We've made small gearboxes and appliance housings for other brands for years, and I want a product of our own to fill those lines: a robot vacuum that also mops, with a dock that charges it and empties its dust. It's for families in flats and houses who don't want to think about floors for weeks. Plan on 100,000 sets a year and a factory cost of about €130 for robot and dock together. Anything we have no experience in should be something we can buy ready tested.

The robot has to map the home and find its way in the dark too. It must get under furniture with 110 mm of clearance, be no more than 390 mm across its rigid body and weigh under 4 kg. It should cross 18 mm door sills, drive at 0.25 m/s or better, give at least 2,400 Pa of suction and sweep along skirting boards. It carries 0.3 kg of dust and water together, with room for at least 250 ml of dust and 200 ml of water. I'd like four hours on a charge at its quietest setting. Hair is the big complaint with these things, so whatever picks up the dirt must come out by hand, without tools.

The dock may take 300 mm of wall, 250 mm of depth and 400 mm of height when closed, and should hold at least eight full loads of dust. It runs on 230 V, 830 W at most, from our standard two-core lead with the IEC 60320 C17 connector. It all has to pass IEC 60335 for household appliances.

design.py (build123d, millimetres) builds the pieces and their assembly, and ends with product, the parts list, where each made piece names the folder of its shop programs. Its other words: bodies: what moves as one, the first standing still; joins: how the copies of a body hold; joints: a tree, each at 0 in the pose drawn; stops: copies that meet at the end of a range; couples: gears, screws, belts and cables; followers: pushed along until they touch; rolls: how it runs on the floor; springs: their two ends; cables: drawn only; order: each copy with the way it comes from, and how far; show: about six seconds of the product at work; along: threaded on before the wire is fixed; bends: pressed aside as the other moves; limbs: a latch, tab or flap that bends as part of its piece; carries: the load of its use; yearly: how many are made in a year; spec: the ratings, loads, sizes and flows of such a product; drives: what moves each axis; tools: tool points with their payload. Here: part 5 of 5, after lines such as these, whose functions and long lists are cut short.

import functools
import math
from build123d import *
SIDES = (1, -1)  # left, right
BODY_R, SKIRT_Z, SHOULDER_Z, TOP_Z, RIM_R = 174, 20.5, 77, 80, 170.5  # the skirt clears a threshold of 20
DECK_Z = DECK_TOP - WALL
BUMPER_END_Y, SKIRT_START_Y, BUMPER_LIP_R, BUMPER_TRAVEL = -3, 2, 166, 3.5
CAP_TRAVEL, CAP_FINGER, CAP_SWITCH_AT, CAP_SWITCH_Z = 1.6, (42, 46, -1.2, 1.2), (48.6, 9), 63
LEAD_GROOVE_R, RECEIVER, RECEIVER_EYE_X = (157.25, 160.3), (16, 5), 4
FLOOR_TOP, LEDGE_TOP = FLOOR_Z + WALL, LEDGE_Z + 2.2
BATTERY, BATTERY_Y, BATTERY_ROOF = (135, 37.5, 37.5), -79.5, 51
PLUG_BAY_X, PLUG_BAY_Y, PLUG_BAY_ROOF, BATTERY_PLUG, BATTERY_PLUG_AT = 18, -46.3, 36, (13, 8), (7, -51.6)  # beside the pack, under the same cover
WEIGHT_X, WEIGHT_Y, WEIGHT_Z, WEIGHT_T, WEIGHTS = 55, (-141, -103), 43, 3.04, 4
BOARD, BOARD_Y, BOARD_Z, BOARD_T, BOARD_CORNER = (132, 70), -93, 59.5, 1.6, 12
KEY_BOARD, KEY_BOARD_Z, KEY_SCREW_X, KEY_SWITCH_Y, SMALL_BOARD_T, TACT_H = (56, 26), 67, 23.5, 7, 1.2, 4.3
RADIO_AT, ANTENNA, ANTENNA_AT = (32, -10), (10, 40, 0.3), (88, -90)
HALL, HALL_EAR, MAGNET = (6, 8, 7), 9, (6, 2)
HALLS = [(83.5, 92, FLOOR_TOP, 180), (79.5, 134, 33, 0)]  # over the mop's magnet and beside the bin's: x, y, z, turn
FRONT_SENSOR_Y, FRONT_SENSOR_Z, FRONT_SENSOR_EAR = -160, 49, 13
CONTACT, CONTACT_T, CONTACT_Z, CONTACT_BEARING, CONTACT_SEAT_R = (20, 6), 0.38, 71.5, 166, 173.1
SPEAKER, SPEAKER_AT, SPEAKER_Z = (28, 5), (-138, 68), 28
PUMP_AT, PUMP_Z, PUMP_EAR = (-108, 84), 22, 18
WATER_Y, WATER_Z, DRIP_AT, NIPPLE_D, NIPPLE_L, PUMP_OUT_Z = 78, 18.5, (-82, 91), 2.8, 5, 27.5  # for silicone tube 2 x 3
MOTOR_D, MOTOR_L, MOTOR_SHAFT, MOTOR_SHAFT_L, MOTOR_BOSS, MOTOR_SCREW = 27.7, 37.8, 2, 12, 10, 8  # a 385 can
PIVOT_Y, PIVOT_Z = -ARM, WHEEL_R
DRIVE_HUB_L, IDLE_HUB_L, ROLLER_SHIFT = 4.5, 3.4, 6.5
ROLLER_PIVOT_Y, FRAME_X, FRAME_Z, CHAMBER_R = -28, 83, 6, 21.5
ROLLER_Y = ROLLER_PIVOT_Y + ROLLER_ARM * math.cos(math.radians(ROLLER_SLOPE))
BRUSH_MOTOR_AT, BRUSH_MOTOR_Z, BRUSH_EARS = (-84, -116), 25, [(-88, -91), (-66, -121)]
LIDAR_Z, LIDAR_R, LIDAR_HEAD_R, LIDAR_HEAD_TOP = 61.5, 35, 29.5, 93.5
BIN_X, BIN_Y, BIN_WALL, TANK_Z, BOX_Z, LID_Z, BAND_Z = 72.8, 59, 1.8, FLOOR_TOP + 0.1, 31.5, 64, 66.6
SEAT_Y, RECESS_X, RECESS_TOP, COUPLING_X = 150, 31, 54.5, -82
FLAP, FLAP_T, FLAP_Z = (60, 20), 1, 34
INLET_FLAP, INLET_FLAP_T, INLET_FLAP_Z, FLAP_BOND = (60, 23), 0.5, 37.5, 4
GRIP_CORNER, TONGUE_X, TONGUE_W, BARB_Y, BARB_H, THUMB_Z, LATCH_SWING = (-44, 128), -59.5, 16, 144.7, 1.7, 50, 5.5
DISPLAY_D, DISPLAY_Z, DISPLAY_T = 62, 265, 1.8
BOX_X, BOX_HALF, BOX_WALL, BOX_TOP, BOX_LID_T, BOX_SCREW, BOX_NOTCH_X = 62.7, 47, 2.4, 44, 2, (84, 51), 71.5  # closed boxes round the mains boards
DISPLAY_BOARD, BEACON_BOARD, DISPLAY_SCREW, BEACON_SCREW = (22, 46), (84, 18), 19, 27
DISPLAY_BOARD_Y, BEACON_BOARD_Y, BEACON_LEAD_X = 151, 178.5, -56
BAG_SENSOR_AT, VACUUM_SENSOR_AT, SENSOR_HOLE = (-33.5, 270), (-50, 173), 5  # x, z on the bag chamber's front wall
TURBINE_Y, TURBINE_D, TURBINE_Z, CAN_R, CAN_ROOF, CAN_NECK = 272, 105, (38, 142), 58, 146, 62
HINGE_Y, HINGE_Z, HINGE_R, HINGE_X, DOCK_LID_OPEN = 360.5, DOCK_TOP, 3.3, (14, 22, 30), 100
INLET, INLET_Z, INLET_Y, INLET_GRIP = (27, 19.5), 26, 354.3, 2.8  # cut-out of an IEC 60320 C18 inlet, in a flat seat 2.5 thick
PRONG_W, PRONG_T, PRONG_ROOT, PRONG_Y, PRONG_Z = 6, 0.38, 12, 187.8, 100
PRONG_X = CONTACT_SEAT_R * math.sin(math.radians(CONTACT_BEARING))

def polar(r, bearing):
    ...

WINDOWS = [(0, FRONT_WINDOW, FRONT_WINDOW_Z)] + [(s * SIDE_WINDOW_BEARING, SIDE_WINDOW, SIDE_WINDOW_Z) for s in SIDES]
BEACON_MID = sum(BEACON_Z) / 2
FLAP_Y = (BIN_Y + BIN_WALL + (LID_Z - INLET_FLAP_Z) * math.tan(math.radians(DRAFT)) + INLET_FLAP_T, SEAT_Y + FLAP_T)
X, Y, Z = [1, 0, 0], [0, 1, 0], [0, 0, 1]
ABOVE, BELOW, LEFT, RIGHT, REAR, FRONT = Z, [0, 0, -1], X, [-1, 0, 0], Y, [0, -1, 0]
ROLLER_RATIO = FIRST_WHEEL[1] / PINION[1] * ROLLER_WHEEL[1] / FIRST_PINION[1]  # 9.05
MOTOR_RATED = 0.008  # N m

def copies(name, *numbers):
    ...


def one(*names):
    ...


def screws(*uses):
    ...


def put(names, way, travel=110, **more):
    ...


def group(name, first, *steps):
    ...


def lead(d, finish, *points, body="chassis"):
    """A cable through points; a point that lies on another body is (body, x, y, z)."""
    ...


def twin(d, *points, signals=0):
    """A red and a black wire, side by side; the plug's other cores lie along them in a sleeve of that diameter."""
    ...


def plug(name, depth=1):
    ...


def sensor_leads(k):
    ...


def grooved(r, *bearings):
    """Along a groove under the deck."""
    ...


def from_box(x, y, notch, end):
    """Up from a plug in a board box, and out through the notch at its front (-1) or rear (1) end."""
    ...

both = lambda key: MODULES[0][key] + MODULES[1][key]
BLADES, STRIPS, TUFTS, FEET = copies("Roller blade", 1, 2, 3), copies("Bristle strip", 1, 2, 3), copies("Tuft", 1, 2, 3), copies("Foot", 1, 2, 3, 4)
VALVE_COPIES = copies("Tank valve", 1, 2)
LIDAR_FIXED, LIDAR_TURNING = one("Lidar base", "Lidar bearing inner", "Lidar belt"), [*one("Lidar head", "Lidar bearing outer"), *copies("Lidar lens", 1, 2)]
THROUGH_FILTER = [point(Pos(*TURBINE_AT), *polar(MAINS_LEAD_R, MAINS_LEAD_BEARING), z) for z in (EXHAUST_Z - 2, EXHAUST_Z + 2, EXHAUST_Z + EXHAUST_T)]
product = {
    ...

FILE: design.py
    "limbs": [
        {"name": "bin latch", "of": "Bin lid-1", "box": [[TONGUE_X - TONGUE_W / 2 - 0.5, GRIP_CORNER[1] + 0.5, THUMB_Z - 3], [TONGUE_X + TONGUE_W / 2 + 0.5, BODY_R + 2, LID_Z + 5]],
         "at": [TONGUE_X, GRIP_CORNER[1] + 0.5, LID_Z + 1], "axis": X, "range": [-LATCH_SWING, 0]},
        *[{"name": name, "of": of, "box": [[-w, -1, -1], [w, h - FLAP_BOND, 2]], "at": [0, y - t / 2, z + h - FLAP_BOND], "axis": X, "range": [0, 60]}
          for name, of, (w, h), t, y, z in (("inlet flap", "Inlet flap-1", INLET_FLAP, INLET_FLAP_T, FLAP_Y[0], INLET_FLAP_Z), ("emptying flap", "Flap-1", FLAP, FLAP_T, FLAP_Y[1], FLAP_Z))],
    ],
    "rolls": {"along": FRONT, "wheels": [["left wheel", "Tyre-1"], ["right wheel", "Tyre-2"], ["caster roller", "Caster roller-1"]]},
    "drives": [
        *both("drives"),
        {"joint": "roller", "by": one("Roller motor", "Roller motor shaft"), "rated": round(0.85 * MOTOR_RATED * ROLLER_RATIO, 2), "peak": 0.17, "speed": 6300, "brake": False},
        {"joint": "side brush", "by": one("Brush gearmotor", "Brush shaft"), "rated": 0.04, "peak": 0.15, "speed": 1080, "brake": False},
        {"joint": "lidar", "by": one("Lidar base", "Lidar pulley"), "rated": 0.003, "peak": 0.01, "speed": 1800, "brake": False},
        {"joint": "blower", "by": one("Blower", "Impeller"), "rated": 0.014, "peak": 0.03, "speed": 108000, "brake": False},
        {"joint": "dock blower", "by": one("Dock blower", "Dock impeller"), "rated": 0.14, "peak": 0.5, "speed": 192000, "brake": False},
    ],
    "tools": [{"on": "Dust box-1", "at": [0, 110, BOX_Z], "payload_kg": 0.3}],
    # Rails of the robot, all on the main board:
    #   VBAT 14.4 V, 3.5 A running (50 W) and 9.2 A with every drive at its limit: from the pack's protection board through 10 A plugs, 1 mm2 wire and a slow 10 A fuse
    #     to a main switch, which the power key closes and the controller holds; switched off, the pack gives under 0.1 mA
    #   5 V, 1 A, step-down from VBAT or from the dock: lidar, pump and amplifier; 3.3 V, 0.5 A, from 5 V: controller, mapping module, encoders and sensors
    #   24 V, 1.2 A, from the charging contacts to a BQ24610, which by itself wakes a flat pack and charges it at 1.2 A to 16.8 V: dock lead, with the docking receiver
    # Wheel motors: a DRV8871 bridge each; roller motor: a DRV8870 with a shunt; each is limited to 2 A; the wheels' Hall encoders and drop switches go to the controller by the wheel leads.
    # Side brush motor (0.4 A) and pump (0.2 A): low-side MOSFETs with flyback diodes, a lead each.
    # Blower (2.4 A): its own driver on VBAT, with speed command and tachometer. Lidar: 5 V, motor command and serial line.
    # Cliff, wall and bumper sensors: left and right sensor leads; Hall sensors of bin and mop: bay lead; turret switch, front sensor, key board, speaker and antenna: a lead each.
    # Beside their supply pairs run the cores of the pack's thermistor (1), the wheels' encoders (3 each), the blower (2), the lidar (2) and the key board (3).
    # There are no brakes and no stop button: the key, a dropped wheel, a cliff, the bumper, the turret or a missing bin stops the drives through the controller.
    # Rails of the dock: 230 V, 3.6 A, from the inlet through the dock board's fuse to the supply and, by its relay, to the blower;
    #   24 V, 1.25 A, from the supply to the dock board, which feeds the contacts, the beacon board, the display board and the bag chamber's sensors.
    # The dock's blower starts only if the bag sensor sees a collar; it stops if the vacuum sensor reads too little (lid open) or too much (bag full, duct blocked).
    # While it runs, the dock board keeps the charging contacts switched off.
    "cables": [
        *both("cables"), *sensor_leads(0), *sensor_leads(1),
        *twin(2, *plug("battery", 6), (20, -46, 62), (14, -45.5, 56), (8.5, -50, 52), (*BATTERY_PLUG_AT, PLUG_BAY_ROOF + 7), signals=1),
        *twin(2, (*BATTERY_PLUG_AT, PLUG_BAY_ROOF - 13), (1, BATTERY_PLUG_AT[1], 16.5), (-8, -51.6, 19), (-12, -53.5, 27), (-12, BATTERY_Y + BATTERY[1] / 2, 31), signals=1),  # plugged in once the pack is in its bay
        *twin(0.8, *plug("turret"), (-10, -51, 68), (26, -50, 69), (56, -26, 68), (60, 8, 66), (55, 17, 66), (CAP_SWITCH_AT[0] + 1, CAP_SWITCH_AT[1] + 6, CAP_SWITCH_Z + 3)),
        lead(1.6, "white rubber", *plug("bay"), (-16, -52, 69), (-6, -52, 69.5), (30, -53, 70), (66, -24, 67), (80, 30, 62), (82, 56, 54), (82, 62, 26), (83, 74, 22.5), (88, 84, 22), (HALLS[0][0] + 1, HALLS[0][1], FLOOR_TOP + HALL[2])),
        lead(1.6, "white rubber", *plug("bay"), (-16, -54, 69.5), (30, -55, 71), (68, -25, 69), (82, 30, 68), (84, 100, 68), (93, 122, 60), (84, 133, 48), (*HALLS[1][:2], HALLS[1][2] + HALL[2])),
        lead(1.1, "black rubber", (RADIO_AT[0] + 6, BOARD_Y + RADIO_AT[1] + 6, BOARD_Z + BOARD_T + 3), (50, -95, 69), (72, -92, 70.5), (*ANTENNA_AT, DECK_Z - 0.8)),
        *twin(1.2, *plug("roller"), (35, -49, 58), (36, -42, 46), ("roller frame", 37, -33, 38), ("roller frame", FRAME_X - MOTOR_L - 4, ROLLER_PIVOT_Y - 8, PIVOT_Z + 2)),
        *twin(1.4, *plug("blower"), (52, -42, 65), (78, -10, 66), (90, 25, 64), (88, 48, 50), (90, 55, 40), (92, 58, 36), signals=1.3),
        *twin(1.2, *plug("lidar"), (-7, -47, 63.5), (-7, LIDAR_R * -0.98, LIDAR_Z + 2), signals=1.3),
        *twin(1, *plug("pump"), (-46, -49, 64), (-68, -26, 66), (-88, 20, 66), (-96, 60, 66), (-104, 78, 64), (*PUMP_AT, PUMP_Z + 36)),
        *twin(0.8, *plug("speaker"), (-54, -46, 64), (-76, -22, 66), (-92, 20, 62), (-100, 48, 58), (-122, 58, 44), (-130, 62, SPEAKER_Z + 2)),
        *[lead(1.8, finish, *plug("dock"), (s * 20, -53, 71.5), (s * 50, -50, 70), (s * 78, -16, 70), (s * 90, 50, 70), (s * 109, 100, 70.5), (s * 109, 117.5, 70.5), *grooved(LEAD_GROOVE_R[1], *[s * b for b in (143, 149, 155, 159, 160)]), (s * 51.5, 160, CONTACT_Z))
          for s, finish in zip(SIDES, ("red rubber", "black rubber"))],

        lead(1.6, "white rubber", *plug("dock"), (20, -54.5, 73), (52, -52, 70), (80, -17, 71), (88, 50, 71), (104, 100, 70.5), (104, 116, 71), *grooved(LEAD_GROOVE_R[0], *range(143, 172, 7)), (12, 156.6, 71), (5, 157.5, 70.5), (0, 162, 70.5), (0, 165, CONTACT_Z)),
        *twin(0.9, *plug("key"), (14, -138, 66), (14, -136, 70), (14, -131, KEY_BOARD_Z + 3), signals=1.3),
        lead(1.6, "white rubber", *plug("front sensor"), (-8, -143, 61), (-9, FRONT_SENSOR_Y + 5, FRONT_SENSOR_Z + 9)),
        *twin(1, *plug("side brush"), (-30, -138, 66), (-48, -128, 69), (-68, -120, 70.5), (-76, -118, 73), (*BRUSH_MOTOR_AT, BRUSH_MOTOR_Z + 46)),
        lead(3, "clear", (COUPLING_X - 1, WATER_Y, WATER_Z), (PUMP_AT[0] + 12, WATER_Y, WATER_Z)),  # silicone tubes, stretched over a nipple at each end
        lead(3, "clear", (PUMP_AT[0] + 12, DRIP_AT[1], PUMP_OUT_Z), (DRIP_AT[0] - 9, DRIP_AT[1], PUMP_OUT_Z), (*DRIP_AT, FLOOR_TOP + NIPPLE_L + 1)),
        *[lead(2.4, finish, *from_box(-104.5 + s * 4, 281, -76 + s * 1.2, 1), (-66, 322 + s * 1.3, 41), (-40, 333 + s * 1.3, 36), (-14, 333.5 + s * 1.3, 31 + s * 2), (s * 7, INLET_Y - 19, INLET_Z - 1), body="dock") for s, finish in zip(SIDES, ("brown rubber", "blue rubber"))],
        lead(4, "black rubber", *from_box(-91, 281, -71.3, 1), (-58, 322, 50), (0, 342, 54), (58, 322, 50), *from_box(91, 284, BOX_NOTCH_X, 1)[::-1], body="dock"),
        lead(4, "black rubber", *from_box(-77.5, 281, -67, 1), (-62, 314, 32), (-58, 313, 18), (-50, 303, 10), (-44, 291, 11), *THROUGH_FILTER, (-39, 280, 44), (-35, 278, 52), body="dock"),
        lead(3, "red rubber", *from_box(91, 216, BOX_NOTCH_X, -1), (56, 194, 30), (36, 198, 23), (0, 200, 22), (-36, 198, 23), (-54, 194, 30), *from_box(-79, 211, -66.3, -1)[::-1], body="dock"),
        *[lead(1.8, finish, *from_box(-88 - s, 211, -69.8 + s * 0.9, -1), *([(-58, 191, 28), (-36, 193, 21), (36, 193, 21), (52, 192, 36)] if s > 0 else [(-60, 193, 52)]), (s * 54, 193, 80), (s * 51, 192, 108), (s * PRONG_X, PRONG_Y + 1, PRONG_Z + 5), body="dock")
          for s, finish in zip(SIDES, ("red rubber", "black rubber"))],
        lead(1.8, "white rubber", *from_box(-101, 211, -72.8, -1), (-72, 191, 60), (-68, 188, 90), (BEACON_LEAD_X - 3, 183, BEACON_MID), (BEACON_LEAD_X + 6, 178.8, BEACON_MID), (-BEACON_BOARD[0] / 2 + 1, BEACON_BOARD_Y - 3.2, BEACON_MID), body="dock"),
        lead(2.2, "yellow rubber", *from_box(-102, 218, -74.9, -1), (-76, 191, 62), (-74, 190, 118), (-50, 176, 170), (-14, 162, 225), (0, 156, DISPLAY_Z - 12), (0, DISPLAY_BOARD_Y + SMALL_BOARD_T, DISPLAY_Z - 9), body="dock"),
        *[lead(1.6, "grey rubber", *from_box(-108, 246, -77.2, -1), (-78, 191, 60), (-76, 198, 130), (x - 14, 200, z - 14), (x - 7, 206, z), body="dock") for x, z in (BAG_SENSOR_AT, VACUUM_SENSOR_AT)],
    ],
    "order": [
        {"put": one("Chassis")},
        group("coupling", "Water coupling-1", put("Tube connector-1", RIGHT, 10)), put("@coupling", ABOVE),
        put([*copies("Cliff sensor", 1, 2, 3, 4), *copies("Wall sensor", 1, 2), *copies("Hall sensor", 1, 2), *one("Front sensor", "Speaker", "Pump")], ABOVE), put("Battery plug-1", BELOW, 50),
        put(screws("sensors", "front sensor", "pump"), ABOVE),
        *[put([f"Microswitch-{n}", f"Microswitch lever-{n}"], ABOVE) for n in (1, 2)], put(screws("bump switches"), ABOVE),
        put("Bumper spring-1", FRONT, 30), put(screws("bumper spring"), FRONT, 30),
        group("caster", "Caster fork-1", put("Caster roller-1", BELOW, 30), put("Caster pin-1", LEFT, 40)),
        put("@caster", BELOW, 50), put("Caster stem-1", ABOVE),
        *[put(f"Weight plate-{k + 1}", ABOVE) for k in range(WEIGHTS)], put(screws("weight"), ABOVE),
        group("roller unit", "Roller frame-1",
              group("roller drive", "Roller gear case-1", put([*copies("Gear pin", 5, 6), "Roller bush-1"], LEFT, 30), put(one("Roller motor", "Roller motor shaft"), RIGHT, 60), put(screws("roller motor"), LEFT, 30),
                    put("Pinion-3", LEFT, 30), put("First gear-3", LEFT, 30), put("Idler gear-1", LEFT, 30), put("Roller gear-1", LEFT, 40), put("Roller gear lid-1", LEFT, 30), put(screws("roller lid"), LEFT, 20)),
              put("@roller drive", LEFT, 60), put(screws("cheek"), RIGHT, 15), put("Drive dog-1", RIGHT, 15)),
        put("@roller unit", ABOVE), put("Throat-1", ABOVE),
        *both("order"),
        put(one("Brush gearmotor", "Brush shaft"), ABOVE), put(screws("side brush"), ABOVE),
        put("Blower ring-1", ABOVE), put(one("Blower", "Impeller"), ABOVE),
        group("duct", "Air duct-1", put("Duct gasket-1", RIGHT, 20), put("Blower ring-2", BELOW, 20)), put("@duct", ABOVE), put(screws("duct"), ABOVE),
        put("Main board-1", ABOVE), put(screws("main board"), ABOVE),
        put([*LIDAR_FIXED, *LIDAR_TURNING, "Lidar pulley-1"], ABOVE), put(screws("lidar"), ABOVE),
        group("top", "Top shell-1", put(one("Key", "Antenna"), BELOW), put(["Microswitch-5", "Microswitch lever-5"], BELOW), put(screws("turret switch"), BELOW),
              group("key board", "Key board-1", *[put([f"Key switch-{n}", f"Key switch plunger-{n}"], ABOVE, 20) for n in (1, 2)]), put("@key board", BELOW), put(screws("key board"), BELOW),
              {"put": one("Docking receiver"), "path": [[0, -3, 0], [0, 0, -60]]}, *[put(f"Charging contact-{n}", [*polar(1, s * CONTACT_BEARING), 0], 20) for n, s in zip((1, 2), SIDES)]),
        put("@top", ABOVE), put(screws("top shell"), BELOW),
        put("Turret cover-1", ABOVE, 40), put(screws("turret"), ABOVE, 40), put("Turret spring-1", ABOVE, 40), put(one("Turret disc", "Top panel"), ABOVE, 40),
        group("bumper", "Bumper-1", *[put(name, [*polar(-1, bearing), 0], 20) for name, (bearing, _, _) in zip(("Front window-1", "Side window-1", "Side window-2"), WINDOWS)]),
        put("@bumper", FRONT, 190), put("Bumper strip-1", BELOW, 40), put(screws("strip"), BELOW, 40),
        put("Battery pad-1", BELOW), put("Battery-1", BELOW), put("Battery cover-1", BELOW, 30), put(copies("Flat screw", 1, 2, 3, 4), BELOW, 30),
        group("roller", "Roller core-1", put(BLADES + STRIPS, LEFT, 170), put("Drive cap-1", LEFT, 30), put("Idle cap-1", RIGHT, 30), put("Pin-1", RIGHT, 30), put("Bearing block-1", RIGHT, 30)),
        {"put": ["@roller"], "path": [[-ROLLER_SHIFT, 0, 0], [0, 0, -60]]},  # as the owner changes it
        group("guard", "Roller guard-1", put("Guard lip-1", BELOW, 20)), put("@guard", BELOW, 40),
        group("side brush", "Brush hub-1", put(TUFTS, BELOW, 20)), put("@side brush", BELOW, 30),
        group("bin", "Tank-1", put(VALVE_COPIES, LEFT, 10), put("Fill plug-1", FRONT, 20),
              group("dust box", "Dust box-1", put(["Inlet flap-1", "Magnet-2"], ABOVE, 40), put("Flap-1", REAR, 40)), put("@dust box", ABOVE, 40), put("Filter-1", ABOVE, 40),
              group("bin lid", "Bin lid-1", put("Bin seal-1", BELOW, 10)), put("@bin lid", ABOVE, 20)),
        put("@bin", REAR, 130),
        group("mop", "Mop plate-1", put("Magnet-1", ABOVE, 10), put("Mop cloth-1", BELOW, 20)), put("@mop", BELOW, 30),
        group("dock", "Dock lower shell-1", put(FEET, BELOW, 10), put("Mains inlet-1", REAR, 40),
              group("recess", "Recess panel-1", put("Beacon board-1", FRONT, 50), put("Beacon baffle-1", FRONT, 50), put(screws("beacon"), FRONT, 50), put(one("Beacon window", "Dock mouth"), FRONT, 50),
                    put(copies("Dock contact", 1, 2), REAR, 40), put(screws("prongs"), REAR, 20)),
              put("@recess", FRONT, 70), put(one("Power supply", "Dock board"), ABOVE, 170), put(screws("recess panel", "dock boards"), ABOVE, 170),
              put(copies("Board lid", 1, 2), ABOVE, 170), put(screws("board lids"), ABOVE, 170),
              put("Exhaust filter-1", ABOVE, 170), put("Motor cushion-1", ABOVE, 170), put(one("Dock blower", "Dock impeller"), ABOVE, 170),
              put("Motor seal-1", ABOVE, 170), put("Motor housing-1", ABOVE, 170), put(screws("motor housing"), ABOVE, 170),
              group("upper", "Dock upper shell-1", group("display", "Display lens-1", put("Display board-1", REAR, 20), put(screws("display"), REAR, 20)), put("@display", FRONT, 30)),
              put("@upper", ABOVE, 30),
              group("chamber", "Bag chamber-1", *[{"put": one(name), "path": [[0, 10, 0], [0, 0, 90]]} for name in ("Bag seal", "Bag holder")], put("Chamber seal-1", BELOW, 10), put("Lid gasket-1", ABOVE, 20),
                    put(one("Bag sensor", "Vacuum sensor"), FRONT, 20), group("riser", "Dock duct-1", put("Duct cover-1", FRONT, 10)), put("@riser", FRONT, 80)),
              put("@chamber", ABOVE, 320), put(screws("bag chamber"), ABOVE, 180), put("Inlet filter-1", ABOVE, 180), put("Dust bag-1", ABOVE, 180),
              put("Dock lid-1", ABOVE, 20), put("Pin-2", LEFT, 20), put("Pin-3", RIGHT, 20)),
        put("@dock", REAR, 100),
    ],
    "show": [
        {"move": {"roll": 350, "dock": 350, "lidar": 1080, "side brush": 1440, "roller": 2160, "blower": 3600}, "seconds": 2.4, "steady": True},
        {"move": {"bumper": BUMPER_TRAVEL, "turret": CAP_TRAVEL, "roller frame": 5, "lidar": 1260}, "seconds": 0.3},
        {"move": {"bumper": 0, "turret": 0, "roller frame": 0, "caster": 180, "lidar": 1440}, "seconds": 0.4},
        {"move": {"roll": 0, "dock": 0, "lidar": 2160, "side brush": 2520, "roller": 3600, "blower": 7200}, "seconds": 2, "steady": True},
        {"move": {"emptying flap": 55, "dock blower": 3600}, "seconds": 0.6},
        {"move": {"emptying flap": 0, "dock lid": DOCK_LID_OPEN}, "seconds": 0.9},
    ],
    "carries": [{"on": ["Dust box-1"], "newtons": 3}],
    "spec": {
        "grams": 3600 + 3000,
        "size": [350, None, None], "volts": 230, "watts": 830, "run_hours": 4,
        "flows": [{"of": "air", "in": [0, ROLLER_Y + 18, 44], "out": [0, 100, 48], "open": {"inlet flap": 60}, "bore": 8},
                  {"of": "air", "in": [0, 100, 48], "out": [0, TURBINE_Y, 250], "open": {"emptying flap": 60}, "bore": 8}],
    },
}
